We sell lifting and transport equipment from a catalogue to power-line builders, mountain farms and hut suppliers. They need an electric heavy-lift cargo drone that arrives on a trailer and carries goods to sites without a road.

1. Lift 165 kg slung underneath, and hover with it for 5 minutes with a quarter of the charge left.
2. Cruise loaded at 12 m/s.
3. If any one motor stops, come down under control; the cargo may be dropped. If any one battery drops out, land with the cargo on.
4. Weigh no more than 140 kg ready to fly, without cargo.
5. Work from a clear square of 4 m. For transport, go by hand and without tools into 1.5 x 1.5 m, 1.1 m high.
6. Take our slings, which end in a ring of 12 mm round bar. The pilot sees the load's weight and releases it remotely. A power failure must not release it, and the ground crew must then be able to.
7. Run at 68.4 V nominal, to suit our 18-cell field chargers. One person changes batteries with bare hands: none above 16 kg, and none that fits the wrong way round.
8. Work in rain and land on rough ground.
9. Give the pilot a view ahead, warning of obstacles, height above ground and light for work at dusk.
10. We expect to sell 200 a year. Aim for a build cost of 25,000 dollars with batteries, tooling spread over three years.

The maker has its own assembly hall, machining centres and lathes. Regular suppliers do castings, sheet metal, plastics and rubber, extrusions, welding, composites, additive manufacture, electronics, springs, heat treatment and coating.

# The design

**Eight rotors inside four metres**

I budget 119.5 kg for the aircraft with its batteries. With 165 kg of cargo that makes 284.5 kg, or 2.79 kN of thrust in hover. A motor may stop, so four single rotors are out: losing one loses a corner. I need eight.

Eight arms in a flat ring leave room for 1.1 m propellers in the 4 m square, and an ideal hover power of 34 kW. Four arms with a coaxial pair on each carry 1608 mm propellers in 3.40 m. The lower rotors work in the upper ones' wake, which I put at a fifth more power, yet the total is 28 kW, with four hinges instead of eight. I take the pairs, 2535 mm across the diagonal. Neighbouring discs clear by about 180 mm at the closest.

Each rotor carries 348 N. At 0.7 blade efficiency and an assumed 1700 rpm that is 5 kW and 28 N m, against a direct-drive motor rated for 32 N m and 55 N m peak. At 2300 rpm the thrust grows to 637 N and the torque to 51 N m. So the aircraft can pull 1.8 g, which becomes my limit load. If a motor stops under full load, its partner would need 696 N and can't give it. The cargo must go; then 292 N an arm is enough. Each rotor leans 2.5 degrees about its arm, so that its thrust helps to yaw.

The shaft runs in two 6005 bearings. The spacer between them is 0.1 mm shorter than the housing's shoulder, and the end screw draws out their play. The blades fold on steel studs held at both ends, by a 7075 hub bar and a clamp plate, because cruise bends them at every turn. An 8 mm bar and 12 mm studs would stand at an estimated 0.9 and 0.8 of their fatigue limit at 15 m/s. A thrown blade can kill, so I want a factor of 1.5. The bar is 10 mm thick, with 32 mm of width left beside each stud instead of 34: 0.9 x (8/10)^2 x 34/32 = 0.61. The studs are 14 mm: 0.8 x (12/14)^3 = 0.50. That costs 0.5 kg in all, and blades ordered with a 14 mm bore.

**Three packs**

With 0.58 for blades, motors and controllers, 28 kW becomes 48 kW, or 700 A. Three packs of 33 Ah give 99 Ah x 0.75 / 700 A = 6.4 minutes. Two would save 14 kg but last only 4.5 minutes. One big battery would weigh some 40 kg, against the 16 kg limit. If one pack drops out, the others carry 350 A each, under their switches' 400 A.

A pack slides down into its place, guided by a ridge off the middle of each end, which also bars the wrong way round. A blind-mating plug connects it and a latch lies over its lug. Air passes between the cells in closed ducts, so rain reaches nothing live.

**Arms that fold**

An arm measures 794 mm from hinge to tip and its axis stands 738 mm above the floor, so it can't fold down. It folds sideways by 125 degrees. All four turn the same way, so one kind of fork and tongue serves every corner; mirrored arms would need two of each, which the cost aim argues against. Folded, with the blades laid back along the arms, the aircraft is about 1.32 m square.

Full thrust puts 1.27 kN 684 mm beyond the hinge: 870 N m. A pin alone, in two bushes 39 mm apart, would see 22 kN on each, or 124 MPa on a 12 x 15 mm bush. So the tongue carries a collar, which a half shell on the fork and a hinged band enclose 78 mm further out. That couple brings 11 kN. A lever shuts the band past centre, and a catch locks the lever. A ball-lock pin can hold the arm open or folded.

The arms are bought carbon tubes, 60 x 55 mm, bonded to the metal ends. The radio lead enters the stub by an 8 mm hole in its side, where lift hardly strains it. Underneath, the hole would leave 5,400 mm3 to bear 1.12 kN m, about 210 MPa, and a round hole roughly triples the stress at its edge. So the whip's collar faces sideways, and an elbow lets the whip hang. The stub bears most at the socket's mouth: 1.17 kN m / 6,230 mm3 = about 190 MPa. That spot belongs in the load test, with the key screw's hole 28 mm further in. That hole is underneath, so the load the bond leaves there must first be worked out and compared with the tube maker's strength figure.

**Frame, legs and hook**

The frame is four sawn 6063 extrusions on the tenons of four milled 6061 corner sockets. A frame milled from plate would waste most of its metal. A 2 g landing puts 584 N on each foot. At the mouth of the leg's sleeve that bends the 32 x 2 mm tube with 194 N m, or 146 MPa, without counting the braces; 6061-T6 bears about 275. On rough ground two feet may take it all, which makes 292 MPa: too much. Before release the braces' share has to be worked out, and the tube thickened if that doesn't suffice. The skids' 60 mm bends stretch the outside by 16/60 = 27%, so the tube is bent annealed and heat-treated afterwards.

The cargo hangs 17 mm beside the jaw's pivot and tries to open it with 27.5 N m. A servo that held this directly would have to be large, and would drop the load without power. Instead the jaw's tail rests on a sprung sear, with 620 N. The servo only lifts the sear: at a friction of 0.15 that takes about 0.25 N m, of 1.5 available. Without power, a screwdriver lifts it from below. The hook hangs on a load-measuring pin and a cross link, so it swings both ways without prising the pin.

**What 200 a year asks of the shapes**

The main metal parts of hinges, motors and hook are turned or milled from bar; I doubt that a forging die pays at 200 to 1,600 pieces. Large covers, cages and brackets are moulded, with even walls and 0.6 degrees of draft on deep sides, because their size makes printing dear. The two latch plates, keypad seats and ridge plugs are printed in nylon.

**Leads, assembly and service**

Each rotor has a 150 A fuse and draws 88 A through a pair of leads inside the tubes. They pass behind the hinge's knuckle, and two loose turns in the arm give the length that folding takes. The compasses sit in the front legs, 600 mm under the arms, away from the motor currents. Two converters feed the flight controller separately. The nose holds cameras, radar and floodlight; a ground radar hangs under the hoist beam.

Frame and landing gear come first, then hook, cages, power tray, arms, deck and nose, and last blades and packs. Each motor is screwed down before its bell goes on, while a straight driver still reaches the screws. A controller plugs onto its arm. The air ducts are bonded in and the cells' tabs welded, so a worn pack is exchanged whole.

**Check against the brief**

1. Payload and hover: 6.4 minutes by estimate; to be tested.
2. Cruise: to be tested. Hub bar and blade studs have estimated factors of 1.6 and 2 against fatigue at 15 m/s. A thrown blade can kill, so they still need an endurance run, together with the blades' wider bore.
3. Motor failure: thrust suffices once the cargo is dropped; control to be tested. Battery failure: the other two packs carry 350 A each, of the 400 A their switches bear; below 60 V under load it would be more, so the landing is to be tested at a quarter charge.
4. Mass: 119.5 kg budgeted of 140; to be weighed.
5. Square: met, 3.40 m. Folded: met, 1.32 m square and 0.94 m high, by hand.
6. Hook: the throat is 17 x 18 mm for the 12 mm bar, met. The load pin weighs, and the sear holds without power. Release under load, by servo and by screwdriver, is to be tested.
7. Batteries: 68.4 V and one way round, met; about 14 kg each, to be weighed. A guard against an open latch is missed: the pack then stays down by its weight alone. A switch at each latch must keep the motors from starting until it is shut, but never stop them in flight. Its place, its trip point and its lead's way to the hub board have to be worked out; the model has no such switch yet.
8. Rain and rough ground: to be tested, once the legs are worked out for two feet. The nose sheds rain but isn't sealed, so the flight controller has a sealed case and the boards need a coating, which isn't specified yet.
9. View, warning, height and light: fitted; to be tested in flight.
10. Cost: not costed; parts, assembly and tooling over 600 aircraft have to be priced before release. One hinge, one motor and one pack design, sawn extrusions and bought tubes and blades serve it.

**To do next**

1. Work out the latch switches and draw them; work out the legs and the stub's key hole.
2. Test the switches, load the stub and run the rotor for endurance. All of this holds up the release.

design.py (build123d, millimetres) builds the pieces and their assembly, and ends with product, the parts list, where each made piece names the folder of its shop programs. Its other words: bodies: what moves as one, the first standing still; joins: how the copies of a body hold; joints: a tree, each at 0 in the pose drawn; stops: copies that meet at the end of a range; followers: pushed along until they touch; springs: their two ends; cables: drawn only; order: each copy with the way it comes from, and how far; show: about six seconds of the product at work; carries: the load of its use; yearly: how many are made in a year; spec: the ratings, loads, sizes and flows of such a product; drives: what moves each axis; tools: tool points with their payload; balances: it walks, flies, swims or balances. Part 1 of 6:

FILE: design.py
import functools
import math
from collections import namedtuple

from build123d import *


def sin(degrees):
    return math.sin(math.radians(degrees))


def cos(degrees):
    return math.cos(math.radians(degrees))


def tan(degrees):
    return math.tan(math.radians(degrees))


def oblong(x0, x1, y0, y1, r=0):
    (x0, x1), (y0, y1) = sorted((x0, x1)), sorted((y0, y1))
    return [(x0, y0, r), (x1, y0, r), (x1, y1, r), (x0, y1, r)]


def centred(length, width, r=0, x=0):
    return oblong(x - length / 2, x + length / 2, -width / 2, width / 2, r)


# A row of like holes: their mouths, the way they run, diameter, depth, and how they are made.
Holes = namedtuple("Holes", "at along d depth kind")
PITCH = {3: 0.5, 4: 0.7, 5: 0.8, 6: 1, 8: 1.25, 10: 1.5}  # ISO metric coarse
CLEAR = {3: 3.4, 4: 4.5, 5: 5.5, 6: 6.6, 8: 9}  # ISO 273 medium
PILOT = {2.9: 2.3, 4.2: 3.3}  # thread-forming screws in nylon
DRILL_POINT = 140
LEAD_IN = 0.5
DRAFT = 0.6  # on the deep walls of mouldings; short ones have 1 or more
RIB_DRAFT = 0.55
UP, DOWN, EAST, WEST, NORTH, SOUTH = (0, 0, 1), (0, 0, -1), (1, 0, 0), (-1, 0, 0), (0, 1, 0), (0, -1, 0)
BOTH = (-1, 1)

# The aircraft: the nose points to -y; an arm's own x runs outward from the centre.
WHEELBASE = 2535
PROPELLER_D = 1608
ARM_Z = 738
MOTOR_X = WHEELBASE / 2
ARM_ANGLES = (225, 315, 45, 135)  # front left, front right, rear right, rear left, seen from ahead
ROTOR_ANGLES = ((119, 122), (56, 55), (150, 153), (28, 28))
PAYLOAD_KG = 165

# Motor: z = 0 on the post's flange, z toward the propeller.
POST_H = 84  # from the arm's axis to each flange's face
CANT = 2.5  # each rotor leans about its arm, so that its thrust helps its torque to yaw the aircraft
MOTOR_BOLTS = [(30 * a, 38 * b) for a in BOTH for b in BOTH]  # driven from the motor's side, before the bell goes on
MOTOR_NUT_D, MOTOR_NUT_H, MOTOR_NUT_HOLE = 14, 6, 10.5
BASE_D, BASE_T = 172, 5
BASE_RIM_T, BASE_RIM_Z, BASE_VENTS, BASE_VENT_W = 2.5, 11, 36, 10  # the fan draws its air through slots in the rim
BASE_PILOT_D, BASE_PILOT_H = 56, 3
BASE_FLOOR_Z, BASE_HUB_D, BASE_HUB_Z = 13, 57, 43
STATOR_D, STATOR_BORE, STATOR_Z, STATOR_H, END_TURN, SLOTS = 155, 118, 15, 25, 4.5, 36
STATOR_SEAT_WALL = 2.5
BEARING_BORE, BEARING_D, BEARING_W, BEARING_SPLIT = 25, 47, 12, 32
BEARING_SEAT_D = BEARING_D - 0.02  # N7, warmed for fitting; retaining compound holds the rings when the base is hot
SHAFT_SEAT_D = BEARING_BORE + 0.01  # k6
BEARING_Z = (5, BASE_HUB_Z - BEARING_W)
BEARING_SHOULDER_D = 42
SPACER_D, PRELOAD = 30.5, 0.1  # the spacer is so much shorter than the base's shoulder: the end screw draws the play out of both bearings
SPACER_L = BEARING_Z[1] - BEARING_Z[0] - BEARING_W - PRELOAD
END_WASHER_D, END_WASHER_T = 31, 4  # its screw carries no torque, and is set with thread locker
LEAD_Y, LEAD_PITCH, LEAD_D = -67, 10, 6  # the three phase leads
BASE_HOLES = [
    Holes([(x, y, 0) for x, y in MOTOR_BOLTS], UP, CLEAR[8], BASE_FLOOR_Z, "through"),
    Holes([(k * LEAD_PITCH, LEAD_Y, 0) for k in (-1, 0, 1)], UP, 8, BASE_T, "through"),
    Holes([(42.5 * cos(a + b), 42.5 * sin(a + b), 0) for a in range(0, 360, 90) for b in (-16, 16)], UP, 20, BASE_FLOOR_Z, "through"),  # for lightness
]
MAGNET_D, MAGNET_BORE, MAGNET_Z, MAGNET_H, POLES = 171, 157, 14, 27, 42
BELL_D, BELL_Z, BELL_ROOF_Z, BELL_TOP_Z = 176, 12, 47, 51
BELL_BOSS_D, HUB_Z = 66, 59
BELL_WINDOW_D, BELL_WINDOW_R, BELL_WINDOWS = 38, 59, 8
SHAFT_FLANGE_D, SHAFT_NOSE_D, SHAFT_END_Z, SHAFT_NOSE_Z = 56, 20, BEARING_Z[0] + 0.6, 64  # solid, so that no rain runs down it
HUB_BOLTS = [(15 * a, 15 * b) for a in BOTH for b in BOTH]
SHAFT_HOLES = [Holes([(x, y, BELL_TOP_Z) for x, y in HUB_BOLTS], DOWN, 6, BELL_TOP_Z - BASE_HUB_Z - 1, "tap through"), Holes([(0, 0, SHAFT_END_Z)], UP, 8, 15, "tap")]
BELL_HOLES = [Holes([(x, y, BELL_TOP_Z) for x, y in HUB_BOLTS], UP, CLEAR[6], HUB_Z - BELL_TOP_Z, "through")]
FAN_D, FAN_T, FAN_LIP_Z, VANES, FAN_NOTCH = 194, 2.5, 48, 24, (10, 4)

# Propeller: blades fold on two studs between the hub bar and the clamp plate.
PIVOT_R, STUD_D, STUD_HEAD_D, STUD_HEAD_H = 54, 14, 18, 3
HUB_T, HUB_END_R, HUB_MID_R = 10, 23, 30
ROOT_R, ROOT_T, ROOT_L = 22, 16, 26
BLADE_WASHER_D, BLADE_WASHER_T = 40, 1
BLADE_Z = HUB_Z + HUB_T + BLADE_WASHER_T + ROOT_T / 2
BLADE_FLOAT = 0.1  # the nuts draw the plate onto the studs' shoulders; an O-ring in it presses on each blade's washer
PLATE_Z, PLATE_T, PLATE_R, PLATE_WAIST = BLADE_Z + ROOT_T / 2 + BLADE_WASHER_T + BLADE_FLOAT, 8, 19, 26
STUD_SHOULDER_Z, STUD_TOP_Z = PLATE_Z + 5, 108
O_RING_BORE, O_RING_CORD, O_RING_GROOVE_D, O_RING_GROOVE_H = 26, 2.5, (25.6, 32.2), 1.9
STOP_X, STOP_Y, STOP_R = 26.5, 17.5, 2.5  # ribs on the hub that end the blades' fold
BLADE_FOLD = 180 - math.degrees(math.atan2(STOP_Y, PIVOT_R - STOP_X) + math.asin((ROOT_R + STOP_R) / math.hypot(STOP_Y, PIVOT_R - STOP_X)))
BLADE_L = PROPELLER_D / 2 - PIVOT_R
BLADE_ROWS = [  # from the pivot; leading edge, trailing edge, thickness, trailing edge's thickness, pitch angle
    (22, 21, -21, 15, 12, 0), (45, 23, -23, 14, 8, 4), (75, 30, -33, 12, 3, 12), (110, 35, -47, 11, 1.5, 18),
    (150, 38, -55, 10, 1.2, 19), (210, 38, -51, 9, 1.2, 17), (300, 37, -42, 8, 1.2, 13), (400, 36, -34, 7, 1, 11),
    (500, 34, -28, 6, 1, 9), (600, 30, -23, 5, 1, 8), (680, 23, -20, 4, 1, 7), (725, 13, -19, 3, 1, 6), (BLADE_L, -3, -17, 2, 1, 6),
]
HUB_HOLES = [
    Holes([(x, y, HUB_Z + HUB_T) for x, y in HUB_BOLTS], DOWN, CLEAR[6], HUB_T, "through"),
    Holes([(PIVOT_R * a, 0, HUB_Z + HUB_T) for a in BOTH], DOWN, STUD_D, HUB_T, "ream"),
    Holes([(0, 0, HUB_Z + HUB_T)], DOWN, SHAFT_NOSE_D, HUB_T, "ream"),
]
PLATE_HOLES = [
    Holes([(PIVOT_R * a, 0, PLATE_Z) for a in BOTH], UP, 8.4, PLATE_T, "through"),
    Holes([(PIVOT_R * a, 0, PLATE_Z) for a in BOTH], UP, STUD_D, STUD_SHOULDER_Z - PLATE_Z, "flat"),
]

# Arm: x outward from the aircraft's centre, z = 0 on the tube's axis. It folds toward +y.
TUBE_D, TUBE_BORE, GLUE = 60, 55, 0.2
STUB_X, FORK_X, FORK_SEAT_X = 258, 470, 532
# A screw under each joint of the tubes enters a hole in the carbon, and so sets the roll of hinge and motors
SOCKET_KEY_X, FORK_KEY_X, TONGUE_KEY_X, KEY_HOLE_D, KEY_SEAT_D, KEY_SEAT_R = 318, 500, 735, 5.1, 10, 36
FOLD_X, FOLD_Y, FOLD_RANGE = 584, 16, 128
FORK_R, FORK_FLAT, FORK_END_X, SHELL_END_X, SHELL_R, SHELL_Y = 34, 41, 640, 680, 39, -6
MOUTH_X, MOUTH_H, MOUTH_Y, MOUTH_R = 535, 56, -24.5, 11
CABLE_BORE = 46
KEEPER_X, KEEPER_T, KNUCKLE_Y, KNUCKLE_CAN_Y, ARM_LEAD_D, ARM_LEAD_PITCH, SIGNAL_D = 505, 4, -13, -19.5, 7.5, 8, 3.5  # the leads' way through the hinge
COLLAR_R, COLLAR_X, ARM_X, SPIGOT_L = 34, 642, 695, 80
KNUCKLE_R, TONGUE_H, TONGUE_BLANK_R, TONGUE_BORE_X = 20, 54, 45, 610
RIB_X, RIB_L, RIB_H, RIB_T, RIB_DEPTH = 612, 44, 46, 4, 8  # the cross of ribs on the tongue's open side
HINGE_PIN_D, HINGE_HEAD_D, HINGE_HEAD_H = 12, 18, 2
BUSH_D, BUSH_L, BUSH_FLANGE_D, BUSH_FLANGE_T = 15, 15, 24, 0.95
BUSH_BORE = HINGE_PIN_D + 0.03  # it closes to H7 as the bush is pressed in
CIRCLIP_12 = (11.5, 1, 1.7, 3.3)  # DIN 471 12 x 1
CLAMP_X, CLAMP_W, CLAMP_LUG_W, CLAMP_PIN_D = 662, 32, 12, 5
SEAT_R, BAND_R = 46, 41
BAND_PIVOT, BAND_LUG_R, BAND_RANGE = (0, -48), 8, 99
LEVER_PIVOT, LEVER_LUG_R, LEVER_RANGE, LIP_Y, LEVER_TOP_Y = (-30, 41), 7, 100, 48, 57
CLAMP_FILLET = 3.3
BAND_END_X, BAND_GROOVE_R, BAND_GROOVE_Z, BAND_GROOVE_ARC, GROOVE_SAW_D = 3, 38, (3, 10), (-42, 22), 40
# The head of a bolt in the lever wipes over a pin in the band: it draws the band in by 0.8 and comes to rest 1.6 degrees past centre.
# The bolt is set an eighth of a turn beyond touching (0.6 kN), and locked by its nut.
DRAW_AT, DRAW_PIN_D, DRAW_SLOT_W, DRAW_SLOT_Y = (23, 42.5), 6, 16.4, 29.5
BOLT_Y, BOLT_L, BOLT_HEAD, BOLT_HEAD_H, JAM_NUT_H, BOLT_BLOCK_X = 38.5, 12, 13, 3, 3, (33, 43)
# A sprung catch in the lever hooks under the band's end; the thumb presses its tail before the lever can be lifted.
CATCH_AT, CATCH_T, CATCH_PIN_D, CATCH_RANGE, CATCH_BARB, CATCH_PLAY = (4.5, 52), 6, 3, 16.5, 10, 0.3
CATCH_SLOT_X, CATCH_WELL_X, CATCH_TAIL = (-12.5, 23.5), (-6.5, 10.5), (15, 4.5)
CATCH_SPRING = {"wire": 0.4, "outer": 4.5, "active_coils": 4, "free_length": 9.7, "fitted_length": 7.5}
CATCH_SPRING_AT, SPRING_SEAT_H = (14, 49.8), 0.8
# Through the fork's upper ear, the ring pin locks the tongue open or folded. Its balls come free in a groove of the tongue's hole, or of the fork's boss.
LOCK_R, LOCK_FOLD, LOCK_DEPTH = 18, 125, 20
RING_PIN_D, RING_PIN_GRIP, RING_PIN_NOSE, RING_R, RING_Z, BALL_D, BALL_OUT, LANYARD_D = 8, 25, 8, 8, 21, 3, 0.7, 1.2  # balls and lanyard
LOCK_GROOVE_D, LOCK_GROOVE_H, LOCK_GROOVE_Z = 10, 4, FORK_FLAT - RING_PIN_GRIP
PARK_X, PARK_Y, PARK_Z = 572, -49, 28  # the top of the fork's boss, in which the ring pin is parked
PARK_W, PARK_OUT, PARK_LOW_Z, PARK_FILLET, PARK_NOSE_R, PARK_WAIST_Z, PARK_WAIST = 18, 57, -12, 8.5, 5, (8, 20), 2.8
SWELL_R, SWELL_X = 51, (562, 590)  # the fork's widest part
WHIP_X, WHIP_COLLAR_D, WHIP_COLLAR_W, WHIP_Z, WHIP_L, WHIP_LEAN, WHIP_SEAT_D, WHIP_SEAT_L = 385, 68, 20, -46, 106, 12, 10.5, 18
FORK_HOLES = [
    Holes([(FOLD_X, FOLD_Y, FORK_FLAT)], DOWN, HINGE_PIN_D, 2 * FORK_FLAT, "ream"),
    Holes([(FOLD_X + LOCK_R * cos(a), FOLD_Y + LOCK_R * sin(a), FORK_FLAT) for a in (0, LOCK_FOLD)], DOWN, RING_PIN_D + 0.1, FORK_FLAT - MOUTH_H / 2, "through"),
    Holes([(FORK_KEY_X, 0, -FORK_FLAT)], UP, KEY_SEAT_D, FORK_FLAT - KEY_SEAT_R, "flat"),
    Holes([(FORK_KEY_X, 0, -KEY_SEAT_R)], UP, 5, KEY_SEAT_R - TUBE_D / 2 + 1, "tap through"),
    Holes([(PARK_X, PARK_Y, PARK_Z + 10)], DOWN, 11, 10, "flat"),
    Holes([(PARK_X, PARK_Y, PARK_Z)], DOWN, RING_PIN_D + 0.1, RING_PIN_GRIP + RING_PIN_NOSE + 0.5, "flat"),
    Holes([(CLAMP_X, -SHELL_R, 0)], NORTH, 4, SHELL_R - COLLAR_R + 1, "tap through"),
]
TONGUE_HOLES = [
    Holes([(FOLD_X, FOLD_Y, TONGUE_H / 2)], DOWN, BUSH_D, TONGUE_H, "ream"),
    Holes([(FOLD_X + LOCK_R, FOLD_Y, TONGUE_H / 2)], DOWN, RING_PIN_D + 0.1, LOCK_DEPTH, "blind"),
    Holes([(TONGUE_KEY_X, 0, -TUBE_BORE / 2)], UP, 5, (TUBE_BORE - CABLE_BORE) / 2 + 1, "tap through"),
]
SEAT_HOLES = [
    Holes([(*BAND_PIVOT, CLAMP_W / 2)], DOWN, CLAMP_PIN_D, CLAMP_W, "ream"),
    Holes([(*LEVER_PIVOT, CLAMP_LUG_W / 2)], DOWN, CLAMP_PIN_D + 0.1, CLAMP_LUG_W, "ream"),
    Holes([(-SEAT_R, 0, 0)], EAST, CLEAR[4], SEAT_R - SHELL_R + 1, "through"),
    Holes([(-SEAT_R, 0, 0)], EAST, 8, 1, "flat"),
]
BAND_HOLES = [
    Holes([(*BAND_PIVOT, CLAMP_LUG_W / 2)], DOWN, CLAMP_PIN_D + 0.1, CLAMP_LUG_W, "ream"),
    Holes([(*DRAW_AT, CLAMP_W / 2)], DOWN, DRAW_PIN_D, CLAMP_W, "ream"),
]
LEVER_HOLES = [
    Holes([(*LEVER_PIVOT, CLAMP_W / 2)], DOWN, CLAMP_PIN_D, CLAMP_W, "ream"),
    Holes([(*CATCH_AT, CLAMP_W / 2)], DOWN, CATCH_PIN_D, CLAMP_W, "ream"),
    Holes([(CATCH_SPRING_AT[0], CATCH_AT[1], 0)], SOUTH, CATCH_SPRING["outer"] + 0.5, CATCH_AT[1] - CATCH_SPRING_AT[1], "flat"),
    Holes([(BOLT_BLOCK_X[1] + 4, BOLT_Y, 0)], WEST, 6, BOLT_BLOCK_X[1] + 4 - BOLT_BLOCK_X[0], "tap through"),
]
CATCH_HOLES = [
    Holes([(0, 0, CATCH_T / 2)], DOWN, CATCH_PIN_D + 0.1, CATCH_T, "ream"),
    Holes([(CATCH_SPRING_AT[0] - CATCH_AT[0], CATCH_TAIL[1], 0)], NORTH, CATCH_SPRING["outer"] + 0.2, SPRING_SEAT_H, "flat"),
]

# Motor post and its cover: origin where the motors' axis meets the arm's.
POST_L, POST_W, POST_FLANGE_T, POST_BOSS, POST_WEB_Y, POST_WEB_T = 100, 100, 8, 36, 22, 4
KEY_X, INSERT_L, INSERT_BORE = -36, 50, 44
POD_BACK_X, POD_NOSE_X, POD_WALL, POD_HALF_H, POD_CORNER, POD_NOSE_R = -49, 85, 2.5, 80, 25, 11
POD_STUD_L, POD_STUD_THREAD = 14, 14  # a stud on each side keys post, tube and insert, and carries the cover
POD_KEY_Y = POST_BOSS + POD_STUD_L + POD_WALL
POD_CHEEK = [(POD_BACK_X, 17), (22, 19), (POST_L / 2 + 1, 70)]  # the edge of each side wall: along the band, then up the cheek
POD_FLANK = [(54, 14.5), (24, 35.5), (24, 45), (27.5, 49), (27.5, 68)]  # ledge, web, step and panel, along the middle of their wall
POD_FLANK_T = 4  # at the nose; draft thins it toward the arm
POD_SLOT_Z, POD_SLOT_L, POD_SLOT_W = 29, 50, 6.5
EYE_Y, EYE_D, EYE_WIRE, EYE_WASHER = 12, 8, 5, (10, 5.3, 0, 1)  # an eye is clamped in the upper slot
POST_KEY_HOLES = [Holes([(KEY_X, POST_BOSS * a, 0)], (0, -a, 0), CLEAR[5], POST_BOSS - TUBE_D / 2 + 1, "through") for a in BOTH]
PILOT_SEAT_D, PILOT_SEAT_H = BASE_PILOT_D + 0.1, BASE_PILOT_H + 1.5  # it also covers the shaft's end
INSERT_HOLES = [Holes([(0, TUBE_BORE / 2 * a, 0)], (0, -a, 0), 5, (TUBE_BORE - INSERT_BORE) / 2 + 1, "tap through") for a in BOTH]

# Speed controller: z = 0 on its rim, z toward the fins, x along the arm.
ESC_X, ESC_L, ESC_W, ESC_BODY_H, ESC_H = 1060, 152, 82, 26, 40
SADDLE_W, SADDLE_WALL = 80, 2.5
SADDLE_GAP, SADDLE_EAR_D, SADDLE_EAR_H = 0.4, 7, (4, 9)  # screws in an ear at each corner clamp the halves on the tube; each half stops short of the split
GASKET_T, FOAM_T, GASKET_LAND, GASKET_R, PAD_D = 1, 1.5, 5, 16, 7.6  # four pads on the saddle stop the foam at two thirds of its thickness
SADDLE_VENT, SADDLE_VENT_PITCH, SADDLE_VENT_Z, SADDLE_RIBS_X = (5, 11), 12, 28, (0, 36)
SADDLE_BOLTS = [[(a * (ESC_L / 2 + 5), a * b * (SADDLE_W / 2 - 5.5)) for a in BOTH] for b in (1, -1)]  # the ears that the screws pass, and those they grip
ESC_ROOM_L, ESC_ROOM_W, ESC_ROOM_H = 132, 60, 22
PACK_VOLTS = 68.4  # 18 cells of 3.8 V
BOARD_T, BOARD_R, BOARD_HOLE_D = 1.6, 6, 3.2
ESC_BOARD_L, ESC_BOARD_W, ESC_BOARD_T, ESC_BOARD_Z = 129, 57, 2.8, 15.2
ESC_BOLTS = [(69 * a, 33.5 * b) for a in BOTH for b in BOTH]
ESC_BOARD_BOLTS = [(56 * a, 24 * b) for a in BOTH for b in BOTH]
FIN_END_X, FIN_GAP, FIN_PITCH, FIN_CHAMFER = 58, 5.5, 8, 4
FIN_GAPS = [a * (15 + k * FIN_PITCH) for a in BOTH for k in range(5)]
ESC_LAMP_X, ESC_LAMP_L, ESC_LAMP_W, ESC_LAMP_WALL = -65.2, 14, 48, 2.2
ESC_LEDS, LIGHT_PIPE_D, LIGHT_PIPE_Z = [(-61.5, 10 * a) for a in BOTH], 4, ESC_BOARD_Z + ESC_BOARD_T + 1.5  # a pipe of the lens reaches down to each LED
ESC_LEAD_Z, ESC_LEAD_PITCH, FEED_X, FEED_D = ESC_BOARD_Z - 5, 16, ESC_X - 35, 26
ESC_POWER_Y, ESC_CAN_X, ESC_PHASE_X = 7, 7.5, 57.5  # contacts and screw terminals: the first two from the feed hole's middle
# A controller plugs onto a socket in its saddle as it is set down, and its three short leads plug into the motor's.
FEED_SOCKET_Z, FEED_FLANGE, FEED_PEG_X, FEED_PEG_D, FEED_NOSE, FEED_PLUG = 28, (38, 28), 16, 3, (15, 19, 11), (20, 24, 14.2)
BULLET_X, BULLET_D, BULLET_L = 86, 9, 32
LEAD_GRIP = 0.3  # by which a hole in rubber is narrower than its lead
LEAD_KEEPER_X, FEED_CAN_Y = FEED_X - 32, -12
FET_H, FET_PITCH, SEAL_HOLE_D, SEAL_SQUEEZE = 0.85, 9.2, 9, 0.3
FET_X = [k * FET_PITCH - 5 for k in range(6)]
SINK, SINK_Z = oblong(FET_X[0] - 4.5, FET_X[-1] + 4.5, -23, 23, 3), 19.6  # an island in the roof reaches down to the transistors' pad
ESC_POWER_HOLES = [(FEED_X - ESC_X, a * ESC_POWER_Y, 5.5) for a in BOTH]  # for the plug's pins
ESC_HOLES = [
    Holes([(x, y, 0) for x, y in ESC_BOLTS], UP, CLEAR[4], ESC_BODY_H, "through"),
    Holes([(x, y, ESC_BOARD_Z + ESC_BOARD_T) for x, y in ESC_BOARD_BOLTS], UP, 3, 8, "tap"),
    Holes([(x, y, ESC_ROOM_H) for x, y in ESC_LEDS], UP, LIGHT_PIPE_D + GLUE, ESC_BODY_H - ESC_ROOM_H, "through"),
    Holes([(ESC_L / 2, k * ESC_LEAD_PITCH, ESC_LEAD_Z) for k in (-1, 0, 1)], WEST, SEAL_HOLE_D, (ESC_L - ESC_ROOM_L) / 2, "through"),
]

# Centre frame: four beams on the tenons of four corner sockets. A socket is drawn as its arm is.
FRAME, BEAM_L, BEAM_W, BEAM_H, BEAM_WEB, BEAM_FLANGE = 180, 240, 30, 80, 3.5, 7  # FRAME: from the centre to a beam's middle
DECK_Z, KEEL_Z, BEAM_OUT = ARM_Z + BEAM_H / 2, ARM_Z - BEAM_H / 2, FRAME + BEAM_W / 2
TENON_L, TENON_W, TENON_H = 60, BEAM_W - 2 * BEAM_WEB - 0.4, BEAM_H - 2 * BEAM_FLANGE - 0.4
TENON_BOLTS = [(108, 18 * a) for a in BOTH]
SOCKET_W, SOCKET_IN_X, SOCKET_FACE_X, SOCKET_END_X, SOCKET_CORNER, SOCKET_NOSE_R = 86, 222, 336, 346, 28, 5
FRONT_NECK_X, REAR_NECK_X = 300, 316  # where a socket's block ends and its rounded neck begins
SOCKET_SHOULDERS = [(238, 0.4), (254, 6), (270, 14), (285, 23), (FRONT_NECK_X, SOCKET_CORNER)]  # x, and the radius of a front socket's upper edges there
SOCKET_BOX_X, SOCKET_BOX_H = 264, 5  # the square top of a rear socket
SLIT_X, SLIT_T, PINCH_X, PINCH_Y, PINCH_SINK = 306, 2, 322, 34.5, 22
ANTENNA_X, ANTENNA_D, ANTENNA_H, BOSS_D, BOSS_H, BOSS_COVE, BOSS_EDGE_R = 252, 39, 87, 46, 30, 6, 2  # a front socket rises into a boss under its antenna
SOCKET_CABLE_D, SOCKET_BORE = 50, TUBE_D + GLUE  # the stub is bonded over its whole seat
SOCKET_FEED_X, SOCKET_FEED_D = 248, 16  # the way down into the leg
SOCKET_BLEND_R, SOCKET_SCREWS_X, FRONT_SCREWS_Z, REAR_SCREWS_Z = 22, (266, 280), 15, 28  # screws keep the side holes, which take accessories, clean
LEG_BOLTS = [(x, 29 * b) for x in (240, 280) for b in BOTH]
HANGER_X, HANGER_T, HANGER_W, HANGER_BOLT_Y = 177, 12, 70, 22
PLATE_BOLT, DECK_TAB_Y, HOOD_BOLT_X, TRAY_BOLTS_Y, CHIN_BOLT_X = (187, 100), 64, 112, (52, 84), 55
CAGE_BOLTS = [(50 * a, z) for a in BOTH for z in (-27, 1)]
CAGE_REST_Z = 510  # the cage's foot is screwed to the hanger


def on_corner(x, y):
    """A point of the frame's +x +y corner, as its socket has it."""
    return (x + y) * cos(45), (y - x) * cos(45)


FRONT_SIDE_HOLES, REAR_SIDE_HOLES = ([Holes([(x, a * SOCKET_W / 2, z) for x in SOCKET_SCREWS_X], (0, -a, 0), 4, 8, "tap") for a in BOTH] for z in (FRONT_SCREWS_Z, REAR_SCREWS_Z))
ANTENNA_HOLES = [Holes([(ANTENNA_X, 0, BEAM_H / 2 + BOSS_H)], DOWN, 10, 14, "tap"),
                 Holes([(ANTENNA_X, 0, BEAM_H / 2 + BOSS_H)], DOWN, 8.5, BOSS_H + (BEAM_H - SOCKET_CABLE_D) / 2 + 1, "through")]
SOCKET_HOLES = [
    Holes([(PINCH_X, PINCH_Y * a, BEAM_H / 2) for a in BOTH], DOWN, 9, PINCH_SINK, "flat"),
    Holes([(PINCH_X, PINCH_Y * a, BEAM_H / 2 - PINCH_SINK) for a in BOTH], DOWN, CLEAR[5], BEAM_H / 2 - PINCH_SINK, "flat"),
    Holes([(PINCH_X, PINCH_Y * a, -BEAM_H / 2) for a in BOTH], UP, 9, PINCH_SINK, "flat"),
    Holes([(PINCH_X, PINCH_Y * a, PINCH_SINK - BEAM_H / 2) for a in BOTH], UP, 5, BEAM_H / 2 - PINCH_SINK, "tap through"),
    Holes([(x, y, -BEAM_H / 2) for x, y in LEG_BOLTS], UP, 6, 12, "tap"),
    Holes([(SOCKET_FEED_X, 0, -BEAM_H / 2)], UP, SOCKET_FEED_D, (BEAM_H - SOCKET_CABLE_D) / 2 + 2, "through"),
    Holes([(SOCKET_KEY_X, 0, -BEAM_H / 2)], UP, KEY_SEAT_D, BEAM_H / 2 - KEY_SEAT_R, "flat"),
    Holes([(SOCKET_KEY_X, 0, -KEY_SEAT_R)], UP, 5, KEY_SEAT_R - TUBE_D / 2 + 1, "tap through"),
]
TENON_HOLES = [Holes([(u, a * v, z) for x, z in TENON_BOLTS for u, v in [on_corner(x, FRAME + TENON_W / 2)]], (-cos(45), -a * cos(45), 0), 6, TENON_W,
                     "tap through") for a in BOTH]
REAR_BEAM_HOLES = [Holes([(x * a, BEAM_W / 2, z) for x, z in TENON_BOLTS for a in BOTH], SOUTH, CLEAR[6], BEAM_WEB, "through")]
FRONT_BEAM_HOLES = REAR_BEAM_HOLES + [
    Holes([(HOOD_BOLT_X * a, 0, BEAM_H / 2) for a in BOTH], DOWN, 5, BEAM_FLANGE, "tap through"),
    Holes([(CHIN_BOLT_X * k, 0, -BEAM_H / 2) for k in (-1, 0, 1)], UP, 5, BEAM_FLANGE, "tap through"),
]
SIDE_BEAM_HOLES = REAR_BEAM_HOLES + [
    Holes([(y * a, x - FRAME, BEAM_H / 2) for x, y in (PLATE_BOLT, (FRAME - 4, DECK_TAB_Y), (FRAME + 3, 38)) for a in BOTH], DOWN, 5, BEAM_FLANGE, "tap through"),
    Holes([(y * a, 0, -BEAM_H / 2) for y in TRAY_BOLTS_Y for a in BOTH], UP, 5, BEAM_FLANGE, "tap through"),
    Holes([(HANGER_BOLT_Y * a, HANGER_X - FRAME, -BEAM_H / 2) for a in BOTH], UP, CLEAR[6], BEAM_FLANGE, "through"),
    Holes([(HANGER_BOLT_Y * a, HANGER_X - FRAME, BEAM_H / 2) for a in BOTH], DOWN, 11, BEAM_FLANGE, "through"),  # for the hanger screws' heads and key
    Holes([(y, BEAM_W / 2, z) for y, z in CAGE_BOLTS], SOUTH, CLEAR[4], BEAM_W, "through"),
]

# Landing gear: each leg lies under its arm, splayed along the diagonal.
LEG_D, LEG_WALL, LEG_SPLAY, LEG_TOP_X = 32, 2, 28, 252  # LEG_TOP_X: where the leg's axis meets the keel
LEG_SLOPE = tan(LEG_SPLAY) * cos(45)  # seen from ahead or from the side
LEG_LEAN = math.degrees(math.atan(LEG_SLOPE))
FOOT = LEG_TOP_X * cos(45) + (KEEL_Z - LEG_D / 2) * LEG_SLOPE
SKID_BEND_R, SKID_RISE, SKID_RAMP_Y, SKID_HUMP_Y, LEG_END_Z = 60, 84, 276, 192, KEEL_Z - 18
LEG_PLATE_X, LEG_PLATE_W, LEG_PLATE_T, LEG_SLEEVE_D, LEG_SLEEVE_L = (226, 292), 76, 6, 38, 64
LEG_RIVET_Z, LEG_STOP_WALL = KEEL_Z - 48, 4  # a mitred stop in each sleeve takes the landing from the leg's end to the plate
BRACE_D, BRACE_WALL, BRACE_Z = 28, 2, (412, 308)  # front, rear
BRACE_JOG, BRACE_JOG_X, BRACE_BEND_R, BRACE_GAP = 60, (165, 88), 63, 26
TEE_D, TEE_L, TEE_ARM_D, TEE_ARM_L, TEE_LEG_RIVETS, TEE_ARM_RIVETS = 40, 116, 36, 98, (-43, 43), (46, 76)
TEE_POST_X, TEE_POST_Y, TEE_POST_H, TEE_GUSSET_X, TEE_GUSSET_T, TEE_RIB_T, TEE_RIB_OUT, TEE_PLAY = (88.5, 96.5), (6.5, 10.7), 80, 62, 2.5, 4, 27, 0.1
RIVET_D, RIVET_HOLE = 4.8, 5
FOOT_DRAIN_Y, LEG_DRAIN_LIFT = 325, 2  # a skid drains under each foot, and on the low side of each leg just above the compass's place
COMPASS_Z, COMPASS_L, LEG_FEED_D = 140, 40, 14  # a compass is bonded low in each front leg, far from the rotors' currents

# Pack: x along it, its plug toward -y, z = 0 under its feet.
PACK_L, PACK_W, PACK_R, CASE_INSET, CASE_WALL, FOOT_H, FOOT_X = 275, 128, 12, 3, 2.5, 6, 108
CAP_Z, CAP_TOP_Z, CAP_WALL, CASE_TOP_Z, HORN_Z, HORN_X = 274, 334, 2.7, 290, 350, 92
CAP_GROOVES_Z, CAP_SLOT_L, CAP_SLOT_Z = (290, 298, 314), 48, (322, 326)
# Between the pairs of cells the air runs through fluted ducts, bonded in the case's slots: it cools every cell, and reaches nothing live.
CELL_PAIRS, AIR_SLOT, SLOT_Z, SLOT_GROOVE_H = 9, 4, (24, 240), 1  # above its duct, a slot runs on as a blind groove
FLUTE_PITCH, FLUTE_WALL, DRAIN_D, CASE_DRAINS = 6, 0.35, 3, [(a * (FOOT_X - 10), 0) for a in BOTH] + [(0, 25 * a) for a in BOTH]
CASE_CHAMFER, RIDGE_Y, RIDGE_W, RIDGE_X, RIDGE_TOP_Z = 2.5, 10, 16, 141, CAP_Z - 2  # a ridge off the middle of each end guides the pack and bars the wrong way round
SCOOP_Z, SCOOP_X, SCOOP_Y = 317, (48, 64), ((-27, 42), (-39, 54))  # the well for the fingers: at its floor, and at the roof
# The cells stand on a cushion and a plate that bridges the feet. A foam pad in each pair presses them on the ducts and end plates, and lets them swell 8%. All
CELL_T, CELL_W, CELL_H, CELL_GAP, SWELL_PAD, SWELL_PAD_R = 10.5, 108, 245, 3.5, (240, 100, 5), 4
FLOOR_Z, FLOOR_T, END_PLATE_W, END_PLATE_T, END_RIB_T, END_RIBS = FOOT_H + CASE_WALL, 1.5, 100, 2, 1.2, 5
CELL_Z, PAIR_T = FLOOR_Z + FLOOR_T + FOAM_T, 2 * CELL_T + CELL_GAP
CELL_PITCH = PAIR_T + AIR_SLOT
CELL_X = [(k - (CELL_PAIRS - 1) / 2) * CELL_PITCH for k in range(CELL_PAIRS)]
DUCTS_X, STACK_X = [x + CELL_PITCH / 2 for x in CELL_X[:-1]], CELL_X[-1] + PAIR_T / 2
CAP_BOLTS = [(112 * a, b, CAP_Z + 7) for a in BOTH for b in BOTH]
NUT_HOLE_D, NUT_L, NUT_HEAD_D, NUT_HEAD_T = 4.2, 2.8, 6.4, 2  # headed inserts for the cap's screws
NUT_Y = PACK_W / 2 - CASE_INSET - CASE_WALL - (CASE_TOP_Z - CAP_BOLTS[0][2] + NUT_HEAD_D / 2) * tan(DRAFT)
COMB_Z, COMB_T, STANDOFF_L = CELL_Z + CELL_H + 0.5, 6, 15  # it lies on the end plates, and only the tabs pass it
BMS_L, BMS_W, BMS_Z = 154, 70, COMB_Z + COMB_T + STANDOFF_L
BMS_BOLTS = [(72.5 * a, 29 * b) for a in BOTH for b in BOTH]
BMS_SOCKETS = {"cells": (0, 28), "switch": (50, 20), "plug": (0, -28), "keypad": (-26, -28)}
COMB_HOLES = [Holes([(x, y, COMB_T) for x, y in BMS_BOLTS], DOWN, 3, COMB_T, "tap through")]
TAB_X, TAB_Y, TAB_H, BRIDGE_H, LINK_Y, LINK_Z = (CELL_T + CELL_GAP) / 2, (8, 38), 15, 5, 20, 267.5
PLUG_LEAD_X, PLUG_LEAD_Z, PACK_LEAD_D, PACK_LEAD_Z = 13, 323, 10, 303
# The switch is greased and screwed to the pedestal of a heat sink, which is bedded in a window under the plug and stands in the outside air. All
COOLER_L, COOLER_W, COOLER_Z, COOLER_BASE, COOLER_T, COOLER_GAP, COOLER_PITCH = 200, 37, 294, 5, 11, 5, 7
COOLER_GAPS = [k * COOLER_PITCH for k in range(-2, 3)]
SWITCH_AT, SWITCH_SIZE, SWITCH_BOLT_X, PEDESTAL, PEDESTAL_H = (54, 7), (64, 21, 30), 18, (56, 14), 3.2
COOLER_HOLES = [Holes([(SWITCH_AT[0] + SWITCH_BOLT_X * a, SWITCH_AT[1], z) for a in BOTH], DOWN, d, z - end, kind)
                for z, end, d, kind in ((COOLER_T, COOLER_BASE, 10, "flat"), (COOLER_BASE, -PEDESTAL_H, CLEAR[4], "through"))]
HEAD_W, HEAD_Y, PLUG_BLOCK_W, PLUG_BLOCK_Y, PLUG_BLOCK_END_Y, PLUG_Y, PLUG_Z, HEAD_TOP_Z = 130, -76, 72, -108, -41, -93, 313, 344
PLUG_L, PLUG_W, PLUG_H, BLADES_L, BLADES_W, BLADES_H = 62, 22, HEAD_TOP_Z - CAP_WALL - PLUG_Z, 46, 8, 12
PLUG_BOLTS = [(23 * a, PLUG_Y, HEAD_TOP_Z) for a in BOTH]
PLUG_COVER, PLUG_COVER_Z = (54, 24), 326.5
HANDLE_X, HANDLE_Y, HANDLE_W, HANDLE_T, HANDLE_TOP_Z, HANDLE_BOLT_X = 90, -6, 34, 9, 359, 78
HANDLE_WALL, HANDLE_FOOT_X, HANDLE_END_H, HANDLE_SEAT_H, HANDLE_RIBS_Y = 3, 68, 8, 4, (-5, 5)  # hollow and ribbed underneath
GAUGE_W, GAUGE_Z, GAUGE_T, TOP_GAUGE_Y = 50, (280, 308), 1.5, -60
KEYPAD_Z, KEYPAD_SEAT_T, KEYPAD_TAIL, KEYPAD_TAIL_SLOT = HEAD_TOP_Z - 1, 6, (-13, -54.3), (12, 2.6)  # the flat lead leaves far from the key
LUG_X, LUG_Z, LUG_OUT = (103, 125), (303, PLUG_Z), 11
CAP_HOLES = [
    Holes([(HANDLE_BOLT_X * a, HANDLE_Y, CAP_TOP_Z) for a in BOTH], DOWN, PILOT[4.2], 16, "through"),
    Holes(PLUG_BOLTS, DOWN, CLEAR[4], CAP_WALL, "through"),
    *[Holes([(x, b * PACK_W / 2, z) for x, side, z in CAP_BOLTS if side == b], (0, -b, 0), 3.2, CASE_INSET, "through") for b in BOTH],
]
LATCH_X, LATCH_L, LATCH_W, LATCH_H, LATCH_WALL, LATCH_RANGE, LATCH_LIFT = 152, 76, 26, 24, 3, 35, 0.8
WEDGE_Y, WEDGE_Z, WEDGE_H, WEDGE_TIP_W, WEDGE_RISE, WEDGE_RANGE = -21, 790, (39, 34), 19, 8, 12  # the centre latch: its pivot, and its height at tip and pivot
WEDGE_TONGUE_X, WEDGE_TONGUE_Y = (-47, -33), 20  # reaches over the pack's lug
LATCH_SPIGOT_D, SPIGOT_SINK, LATCH_STOP, LATCH_STOP_H = 17, 7, 12, 6  # the stop is a sector of twice that angle
LATCH_SPIGOT_H = [high - SPIGOT_SINK for high in (LATCH_H, LATCH_H, WEDGE_H[1])]
LATCH_WASHER_D, LATCH_WASHER_T, FRICTION_T, FRICTION_SQUEEZE = 22, 2, 3, 0.6  # a rubber ring under the washer keeps the latch where it is set
LATCH_RIB_H = 12  # from a flank latch's post to the plate's screw
LATCH_Y = -(PACK_W + LATCH_W) / 2
SIDE_PACK_X, SIDE_PACK_Z, MID_PACK_Y, DECK_T = 276, 484, 68, 4
MID_PACK_Z = DECK_Z + DECK_T + 1 - CAP_Z  # it stands on the hoist beam, and its cap clears the deck
LATCH_SEAT = on_corner(LATCH_X, SIDE_PACK_X + LATCH_Y)  # a flank pack's latch is bolted to a rear socket; screws blank the other holes
LATCH_SEAT_HOLES = [Holes([(LATCH_SEAT[0], a * LATCH_SEAT[1], BEAM_H / 2) for a in BOTH], DOWN, 6, 13, "tap")]
INSERT_HOLE, INSERT_H = 8, 10  # heat-set inserts M6
RECEPTACLE_L, RECEPTACLE_W, RECEPTACLE_H, RECEPTACLE_GAP, RECEPTACLE_BOLT_X = 62, 26, 15, 1.5, 38

# Cage, as on the right flank, in the aircraft's own coordinates.
CAGE_X, CAGE_L, CAGE_Z, CAGE_WALL, CAGE_BACK_R, CAGE_FRONT_R, CAGE_FOOT_R = (205, 345), 316, (470, 754), 2.8, 30, 12, 6
CAGE_WINDOW_Y, CAGE_WINDOW_H, CAGE_WINDOW_Z, CAGE_PITCH, CAGE_ROWS = (16, 130), 41, 536, 62.5, 4
EAR_X, EAR_Z, EAR_OUT = 22, 678, 12  # strap eyes
GUIDE_X, GUIDE_H, GUIDE_RAMP = 40, 60, 40  # ribs that centre the pack's foot
CAGE_DRAIN_D, CAGE_DRAINS = 8, [(SIDE_PACK_X + 51 * k, 110 * a) for k in (-1, 0, 1) for a in BOTH]  # at both ends of each bay between the floor's ribs
# A block at each end of the mouth centres the pack's head to 0.4 before the plug meets the socket.
BLOCK_W, BLOCK_Z, BLOCK_LEAD, BLOCK_END_Y, BLOCK_BOSS_H, BLOCK_WALL = 64, (724, 745, 757), (5, 7), 167, 18, 3
BLOCK_BOLTS = [(SIDE_PACK_X + 24 * a, 162) for a in BOTH]
BLOCK_PILOTS = [(x, a * y, CAGE_Z[1]) for x, y in BLOCK_BOLTS for a in BOTH]

CAGE_HOLES = [
    Holes([(SIDE_PACK_X + EAR_X + 2, a * (CAGE_L / 2 + 5), EAR_Z + 7 * b) for a in BOTH for b in BOTH], WEST, 7, 2 * EAR_X + 4, "through"),  # for a slot
]

# Nose and avionics bay, in the aircraft's own coordinates.
HOOD_WALL, HOOD_SEAT_Z, HOOD_BACK_Y, TOWER_W, TOWER_R = 2.5, DECK_Z + DECK_T, -46, 94, 10
FACE_Y, FACE_Z, FACE_LEAN, FACE_V, FACE_T, FACE_WALL = -338, 776, 5, (-96, 86), 6, 3
TOWER_TOP_Z, TOWER_CREST, TOWER_FOOT = 862, (-236, 873), (-132, 807)
SPINE_W, SPINE_H, SPINE_END_Y = 36, 1.2, -168  # a raised panel along the tower's top
CHEEK_X, CHEEK_Y, WING_X, WING_Y, SHOULDER_R, COVE_R = 99, (-224, -205), 160, (-165, -156), 14, 7
SHOULDER_Y, SHOULDER_PITCH = -275, 35
SHOULDER_ROWS = [(764, 756), (791, 780), (808, 795), (817.5, 802), (821, 804), (822, 804), (822, 804), (822, 804)]  # the height in the middle and at the side, row by row
HUMP = [(170, 0), (148, 0), (122, 0.08), (96, 0.45), (70, 0.88), (40, 1), (0, 1)]  # x, and the share of the middle's rise there
DOME_V, DOME_D, DOME_SEAT, FISHEYE_V, FISHEYE_D = 47, 62, 3, -38, 28
PILOT_CAMERA_L, FISHEYE_L, BARREL_STEP, LOCK_RING_H, LAMP_FEED_Y = 44, 22, 4, 5, -228  # a lock ring on its barrel holds each camera
FACE_BOLTS, FACE_LUG_W, FACE_LUG_L = [(35 * a, 73 * b) for a in BOTH for b in BOTH], 5.4, 10.5
RADAR_Y, RADAR_Z, RADAR_END_X, RADOME_D, RADOME_RING_D, RADAR_NECK_D, RADAR_FOOT_X, RADOME_X = -278, 745, 160, 98, 110, 52, 40, 47
RADAR_BOLTS = [(17 * cos(a), 17 * sin(a)) for a in (90, 210, 330)]
CHIN_T, CHIN_REAR_Y, UPRIGHT_T, LAMP_CHEEK_T = 4, 12 - FRAME, 4.4, 3.3
LAMP_Y, LAMP_Z, LAMP_LEAN, LAMP_W, LAMP_H, LAMP_T, LAMP_PITCH, LAMP_BOLT_V = -281, 636, 12, 88, 38, 22, 17, 9
HOOD_REAR_BOLTS, HOOD_LUG_W, HOOD_LUG_T = [(60 * a, HOOD_BACK_Y + 7) for a in BOTH], 14, 4
DECK_FRONT_Y, DECK_HALF_W, DECK_CORNER, COLLAR_Z, COLLAR_T, DECK_FLARE = -192, 167, 18, KEEL_Z + 0.3, 3, 5  # the deck laps the frame; its collar only guides the centre pack
# The hood stands on a foam gasket, leads pass it and the bay's rear wall in rubber glands, and each opening in the deck has a lip. All
SEAL_BAND, LIP_T, LIP_H, GLAND_T, REAR_WALL_Y, DUCT_X, DUCT_HALF_W = (-2, 4), 2, 3, 3, (3, 6), 153, 12
PORT_X, PORT_Y, PORT_TOP_Z, PORT_LEAD_Z, PORT_LEADS_Y, PORT_SLOT = 155, (-105, -62), 798.5, 791.5, (-76, -86, -96), (-73, 3.4)  # plus, signal, minus; plus passes aslant
FEED_ASIDE, DUCT_SIGNAL_Z, DUCT_COAX_Z, COAX_D = 4, 754, 708, 2.8
DECK_TAB_W, DECK_RIB_X, DECK_RIB_T, DECK_RIB_H, SHELF = 28, FRAME - BEAM_W / 2 - 0.5, 3, 18, (94, 29)
DECK_BOLTS = [((FRAME - 4) * a, DECK_TAB_Y * b) for a in BOTH for b in BOTH]
COMPUTER_AT, COMPUTER_SIZE, HUB_AT, HUB_L, HUB_W, HUB_LIFT = (-52, -104), (72, 86, 20), (50, -104), 76, 84, 4
COMPUTER_BOLTS = [(COMPUTER_AT[0] + 26 * a, COMPUTER_AT[1] + 48 * b) for a in BOTH for b in BOTH]
HUB_BOARD_BOLTS = [(32 * a, 36 * b) for a in BOTH for b in BOTH]
HUB_SOCKETS = {
    "converter": (-29, -26), "front left": (-31, -14.5), "hoist": (-31, 1), "rear left": (-31, 16.5), "centre": (-18, 35), "left": (-4, 35),
    "front right": (31, -20), "rear right": (31, 2), "right": (31, 21), "flight controller": (-19.5, -35), "cameras": (-4.5, -35), "floodlight": (8, -35),
    "radar": (20, -35), "throttle": (-12, 26),
}
TRAY_T, TRAY_Y, TRAY_HALF_W, HOIST_FEED, GROMMET_D = 2, (-DECK_HALF_W, 5), 192, (-122, -14), 12
TRAY_DRAINS = [(135 * a, y) for a in BOTH for y in (-150, -25)]
# An insulating cover on four posts keeps drips and tools off the bars. All
COVER_Z, COVER_T, COVER_HALF_W, COVER_Y, COVER_POSTS = 753, 2, 113, (-163, -2), [(104 * a, y) for a in BOTH for y in (-155, -12)]
# The minus bar's waist passes under the plus bar, and all its screws lie clear of it. Each rotor's feed leaves the plus bar through a fuse. All
BUS_Y, BUS_T, PLUS_Z, MINUS_Z, CARRIER_T = -86, 6, 728, 710, 2.5
FUSE_POST_D, BAR_POST_D, BAR_PILOT_L = 14, 11, 9
PLUS_HALF_W, PLUS_Y, PLUS_NOSE, PLUS_TONGUE, MINUS_X, MINUS_Y, MINUS_WAIST = 24.5, (-130.5, -41), (32, -157), (14, -30), (58, 95), (-158, -16), 20
FUSE_X, FUSE_PITCH, FUSE_W, FUSE_TAB_T, FEED_PITCH, MINUS_FEED_X = 18, 30, 12, 1, 17, 86
FEED_BLOCKS = [(a, b, BUS_Y + 29.5 * b) for a, b in ((-1, -1), (1, -1), (1, 1), (-1, 1))]  # arm by arm: its side, its end, and y between its two fuses
FEED_ROWS = [(a, b, y + a * side * FEED_PITCH / 2) for a, b, y in FEED_BLOCKS for side in BOTH]
PACK_STUDS = [[(-FUSE_X, BUS_Y, 180), (FUSE_X, BUS_Y, 0), (0, BUS_Y, 90)], [(-65, -92, 180), (65, -92, 0), (-75, -25, 0)]]  # x, y and heading on the plus and the minus bar
MINUS_FEED_STUDS = [(a * MINUS_FEED_X, y + b * FEED_PITCH / 2, 90 - 90 * a) for a, b, y in FEED_ROWS]
CONVERTER_AT, CONVERTER_SIZE, CONVERTER_FUSE_X, CONVERTER_BOLT_X, CONVERTER_LEAD_X = (36, -149), (40, 28, 26), 9, 14, 51  # one on each side
CONVERTER_STUDS = [(80 * a, CONVERTER_AT[1], 90 + 90 * a) for a in BOTH]
FUSE_STUDS = [(a * FUSE_X, y, 90 - 90 * a) for a, _, y in FEED_ROWS] + [(a * CONVERTER_FUSE_X, CONVERTER_AT[1], 90 - 90 * a) for a in BOTH]  # the last two are the converters'
BAR_BOLTS = [[(0, -107), (0, -36)], [(66 * a, y) for a in BOTH for y in (-122, -58)]]
PLUS_HOLES, MINUS_HOLES = ([Holes([(x, y, BUS_T) for x, y, _ in studs], DOWN, 6, BUS_T, "tap through"), Holes([(x, y, BUS_T) for x, y in bolts], DOWN, CLEAR[4], BUS_T, "through")]
                           for studs, bolts in zip((PACK_STUDS[0] + FUSE_STUDS, PACK_STUDS[1] + MINUS_FEED_STUDS + CONVERTER_STUDS), BAR_BOLTS))
Lug = namedtuple("Lug", "w t reach barrel_d barrel_l")  # tube terminals for M6
PACK_LUG, FEED_LUG, CONVERTER_LUG = Lug(16, 2.4, 31, 10.6, 15), Lug(12, 2, 24, 7.5, 11), Lug(11, 0.8, 16, 3.6, 5)
SPRING_WASHER = (14, 6.4, 0, 1.5)  # DIN 6796 M6, pressed flat

# Cargo hook.
HOIST_Z, HOIST_T, HOIST_SKIN, HOIST_W, HOIST_L = 468, 16, 3, 76, 2 * HANGER_X - HANGER_T
HOIST_STEPS = [(133, -18, 496), (66, -31, 502)]  # the beam deepens toward its middle: half length, front and top of each step
HOIST_PAD_X, HOIST_PAD_Y, HOIST_CORNER = (101, 119), (16, 84), 6.5  # the centre pack's feet stand on two pads
HANGER_Z = HOIST_Z - 6
CLEVIS_BOLTS = [(22 * a, 22 * b) for a in BOTH for b in BOTH]
CLEVIS_W, CLEVIS_T, CLEVIS_EAR_X, EYE_R, SWING_Z, LOAD_PIN_D, SWING_RANGE = 62, 8, (8, 15), 13, 440, 10, 30
# A cross link lets the hook swing both ways, so that the load pin is never prised; flat shoulders end each swing.
ROLL_Z, ROLL_PIN_D, ROLL_RANGE, ROLL_EYE_R, LINK_WING_Y, LINK_TOP_Z, LINK_NECK_Z, LINK_GAP_Z = 417, 8, 45, 10.5, 31, 454, 424, 431
HOOK_T, HOOK_W, HOOK_EYE_T, HOOK_TOP_Z, HOOK_Z, HOOK_SLOT_Z, THROAT_Y, HOOK_END_Z = 26, 52, 15.6, 407, 360, 405, (-8, 9), 336
# The load hangs beside the jaw's pivot and opens it. A sprung sear hooks over the jaw's tail, and clicks back over it when the jaw is pushed shut.
# The servo stands behind the hook, and the pin of its crank lifts the sear's end; without power a screwdriver lifts it through the slot from below.
SERVO_Y, SERVO_PAD_Z = 32, 348
SLEEVE_Z, SLEEVE_WALL, SLEEVE_BOLT_Z = (364, 404), 1.8, 374  # a moulded sleeve shuts the slot ahead and covers the sear's pin
JAW_AT, JAW_T, JAW_PIN_D, SEAT_Z, JAW_OVER, TAIL_Y, TAIL_Z = (-17, 345), 10, 10, 342, 1.5, 14, 46
PIN_HEAD_STEP, PIN_HEAD_H, PIN_END_PLAY, PIN_NOSE = 2, 2, 0.2, 3  # the two pins that the load hangs on each have a head and a circlip
CIRCLIP_8, CIRCLIP_10 = (7.6, 0.8, 1.5, 3.2), (9.6, 1, 1.8, 3.3)  # DIN 471 8 x 0.8 and 10 x 1
CROSS_PIN_GRIP, JAW_PIN_GRIP = 2 * CLEVIS_EAR_X[1] + PIN_END_PLAY, HOOK_T + PIN_END_PLAY
SEAR_AT, SEAR_PIN_D, SEAR_BITE, SEAR_L, SEAR_TOP, SEAR_RANGE = (-20, 389), 6, 3, 44, 8, 14
SEAR_SPRING = {"wire": 0.6, "outer": 5.5, "active_coils": 8, "free_length": 17, "fitted_length": 13}
SEAR_SPRING_AT = (0, 0, SEAR_AT[1] + SEAR_TOP)
CAM_D, CAM_Y, CAM_PIN_D, CAM_PIN_Y, CAM_THROW, CAM_RANGE = 16, 24.5, 4, 18, 4.5, 170
SEAT_DROP, SEAR_DROP = SEAT_Z - JAW_AT[1], JAW_AT[1] + TAIL_Z - SEAR_BITE - SEAR_AT[1]
CAM_Z, CHEEK_BOLT_X = SEAR_AT[1] + SEAR_DROP - CAM_PIN_D / 2 + CAM_THROW, 9.2
STOP_PIN_D, STOP_PIN_R, OUTPUT_D, TANG_T, TANG_L, SERVO_SIZE = 5, 34, 6, 4, 4, (41, 20, 28)  # one pin ends the jaw's swing both ways
STOP_ANGLE = JAW_OVER + math.degrees(math.asin((SEAT_DROP + STOP_PIN_D / 2) / STOP_PIN_R))
JAW_STOP = (JAW_AT[0] + STOP_PIN_R * cos(STOP_ANGLE), JAW_AT[1] + STOP_PIN_R * sin(STOP_ANGLE))
JAW_RANGE = (-JAW_OVER, round(math.degrees(math.acos((TAIL_Y + STOP_PIN_D / 2) / STOP_PIN_R)) - STOP_ANGLE, 1))
SERVO_END_Z = CAM_Z + 8 - SERVO_SIZE[0]
SERVO_BOLTS = [(-CHEEK_BOLT_X, SERVO_END_Z - 3.5), (CHEEK_BOLT_X, SERVO_END_Z + SERVO_SIZE[0] + 3.5)]
GROUND_RADAR_X, GROUND_RADAR_SIZE, GROUND_RADAR_BOLT = -116, (84, 56, 20), 48
HOIST_POCKETS = [(oblong(start * a, end * a, front, 32, 7), top - HOIST_SKIN) for a in BOTH
                 for start, end, front, top in ((32, 55, -25, HOIST_STEPS[1][2]), (76, 126, -12, HOIST_STEPS[0][2]))]
HOIST_HOLES = [
    Holes([(x, y, HOIST_Z) for x, y in CLEVIS_BOLTS], UP, 8, 15, "tap"),
    Holes([(GROUND_RADAR_X + GROUND_RADAR_BOLT * a, 0, HOIST_Z) for a in BOTH], UP, 4, 10, "tap"),
    Holes([((HOIST_STEPS[1][0] - 5) * a, HOIST_STEPS[1][1], HOIST_Z + HOIST_T + 9) for a in BOTH], NORTH, 4, 8, "tap"),  # for accessories
    *[Holes([(HOIST_L / 2 * a, HANGER_BOLT_Y * b, HOIST_Z + HOIST_T / 2) for b in BOTH], (-a, 0, 0), 6, 16, "tap") for a in BOTH],
]
HANGER_WINDOWS = [oblong(-20, 20, z, z + 67, 10) for z in (520, 599)]
HANGER_HOLES = [
    Holes([(HANGER_T / 2, 0, CAGE_REST_Z)], WEST, CLEAR[4], HANGER_T, "through"),
    Holes([(HANGER_T / 2, HANGER_BOLT_Y * a, HOIST_Z + HOIST_T / 2) for a in BOTH], WEST, CLEAR[6], HANGER_T, "through"),
    Holes([(0, HANGER_BOLT_Y * a, KEEL_Z) for a in BOTH], DOWN, 6, 16, "tap"),
]
CLEVIS_HOLES = [
    Holes([(x, y, HOIST_Z - CLEVIS_T) for x, y in CLEVIS_BOLTS], UP, CLEAR[8], CLEVIS_T, "through"),
    Holes([(-CLEVIS_EAR_X[1], 0, SWING_Z)], EAST, LOAD_PIN_D, CLEVIS_EAR_X[1], "ream"),
    Holes([(CLEVIS_EAR_X[0], 0, SWING_Z)], EAST, 8.1, CLEVIS_EAR_X[1] - CLEVIS_EAR_X[0], "through"),
]
LINK_HOLES = [
    Holes([(-HOOK_EYE_T / 2, 0, SWING_Z)], EAST, LOAD_PIN_D + 0.1, HOOK_EYE_T, "ream"),
    Holes([(0, CLEVIS_EAR_X[1], ROLL_Z)], SOUTH, ROLL_PIN_D, 2 * CLEVIS_EAR_X[1], "ream"),
]
HOOK_HOLES = [
    Holes([(-HOOK_T / 2, *JAW_AT)], EAST, JAW_PIN_D, HOOK_T, "ream"),
    Holes([(-HOOK_T / 2, *SEAR_AT)], EAST, SEAR_PIN_D, HOOK_T, "ream"),
    Holes([(0, SERVO_Y, CAM_Z)], SOUTH, CAM_D, SERVO_Y - CAM_Y + 0.2, "flat"),
    Holes([(0, SERVO_Y, CAM_Z)], SOUTH, 2 * CAM_THROW + CAM_PIN_D + 0.5, SERVO_Y - CAM_PIN_Y + 0.6, "flat"),
    Holes([(-HOOK_T / 2, *JAW_STOP)], EAST, STOP_PIN_D, HOOK_T, "ream"),
    Holes([(x, SERVO_Y, z) for x, z in SERVO_BOLTS], SOUTH, 3, 8, "tap"),
    Holes([(CHEEK_BOLT_X * a, -HOOK_W / 2, SLEEVE_BOLT_Z) for a in BOTH], NORTH, 3, 7.5, "tap"),
    Holes([(0, HOOK_EYE_T / 2, ROLL_Z)], SOUTH, ROLL_PIN_D + 0.1, HOOK_EYE_T, "ream"),
    Holes([(0, 0, HOOK_SLOT_Z - 1)], UP, 6, SEAR_SPRING_AT[2] + SEAR_SPRING["fitted_length"] + 1 - HOOK_SLOT_Z, "flat"),
]
SEAR_HOLES = [Holes([(0, 0, JAW_T)], DOWN, SEAR_PIN_D + 0.1, JAW_T, "ream")]
JAW_HOLES = [Holes([(0, 0, JAW_T)], DOWN, JAW_PIN_D + 0.1, JAW_T, "ream")]


def rounded_path(points, closed=True):
    """Lines through (x, y) or (x, y, corner radius), with an arc at each rounded corner: (start, end) and (start, middle, end)."""
    corners = []
    for k, point in enumerate(points):
        here = Vector(*point[:2])
        if len(point) < 3 or not point[2]:
            corners.append((here,))
            continue
        back, on = ((Vector(*points[j % len(points)][:2]) - here).normalized() for j in (k - 1, k + 1))
        half = math.degrees(math.acos(back.dot(on))) / 2
        run = point[2] / tan(half)
        corners.append((here + back * run, here + (back + on).normalized() * point[2] * (1 / sin(half) - 1), here + on * run))
    parts = []
    for corner, following in zip(corners, corners[1:] + corners[:closed]):
        parts += [corner] * (len(corner) == 3) + [(corner[-1], following[0])] * ((following[0] - corner[-1]).length > 1e-6)
    return parts


def outline(points, plane=Plane.XY):
    """A sketch from corners (x, y) or (x, y, radius)."""
    with BuildSketch(plane) as sketch:
        with BuildLine():
            for part in rounded_path(points):
                (Line if len(part) == 2 else ThreePointArc)(*part)
        make_face()
    return sketch.sketch


def mirrored(half):
    """The whole of an outline that is symmetric about its y axis."""
    return [*half, *[(-p[0], *p[1:]) for p in reversed(half) if p[0]]]


def grown(points, start, end, axis="z", mode=Mode.ADD):
    """Extrudes corners along x (y, z), y (x, z) or z (x, y)."""
    plane, way = {"x": (Plane.YZ.offset(start), EAST), "y": (Plane.XZ.offset(-start), NORTH), "z": (Plane.XY.offset(start), UP)}[axis]
    extrude(outline(points, plane), end - start, dir=way, mode=mode)


def cut(points, start, end, axis="z"):
    grown(points, start, end, axis, Mode.SUBTRACT)


def drafted(points, start, end, angle=1, mode=Mode.ADD, axis="z"):
    """Extrudes corners as grown does, narrowing from start to end."""
    plane, way = {"x": (Plane.YZ.offset(start), EAST), "y": (Plane.XZ.offset(-start), NORTH), "z": (Plane.XY.offset(start), UP)}[axis]
    extrude(outline(points, plane), abs(end - start), dir=Vector(way) * (end - start), taper=angle, mode=mode)
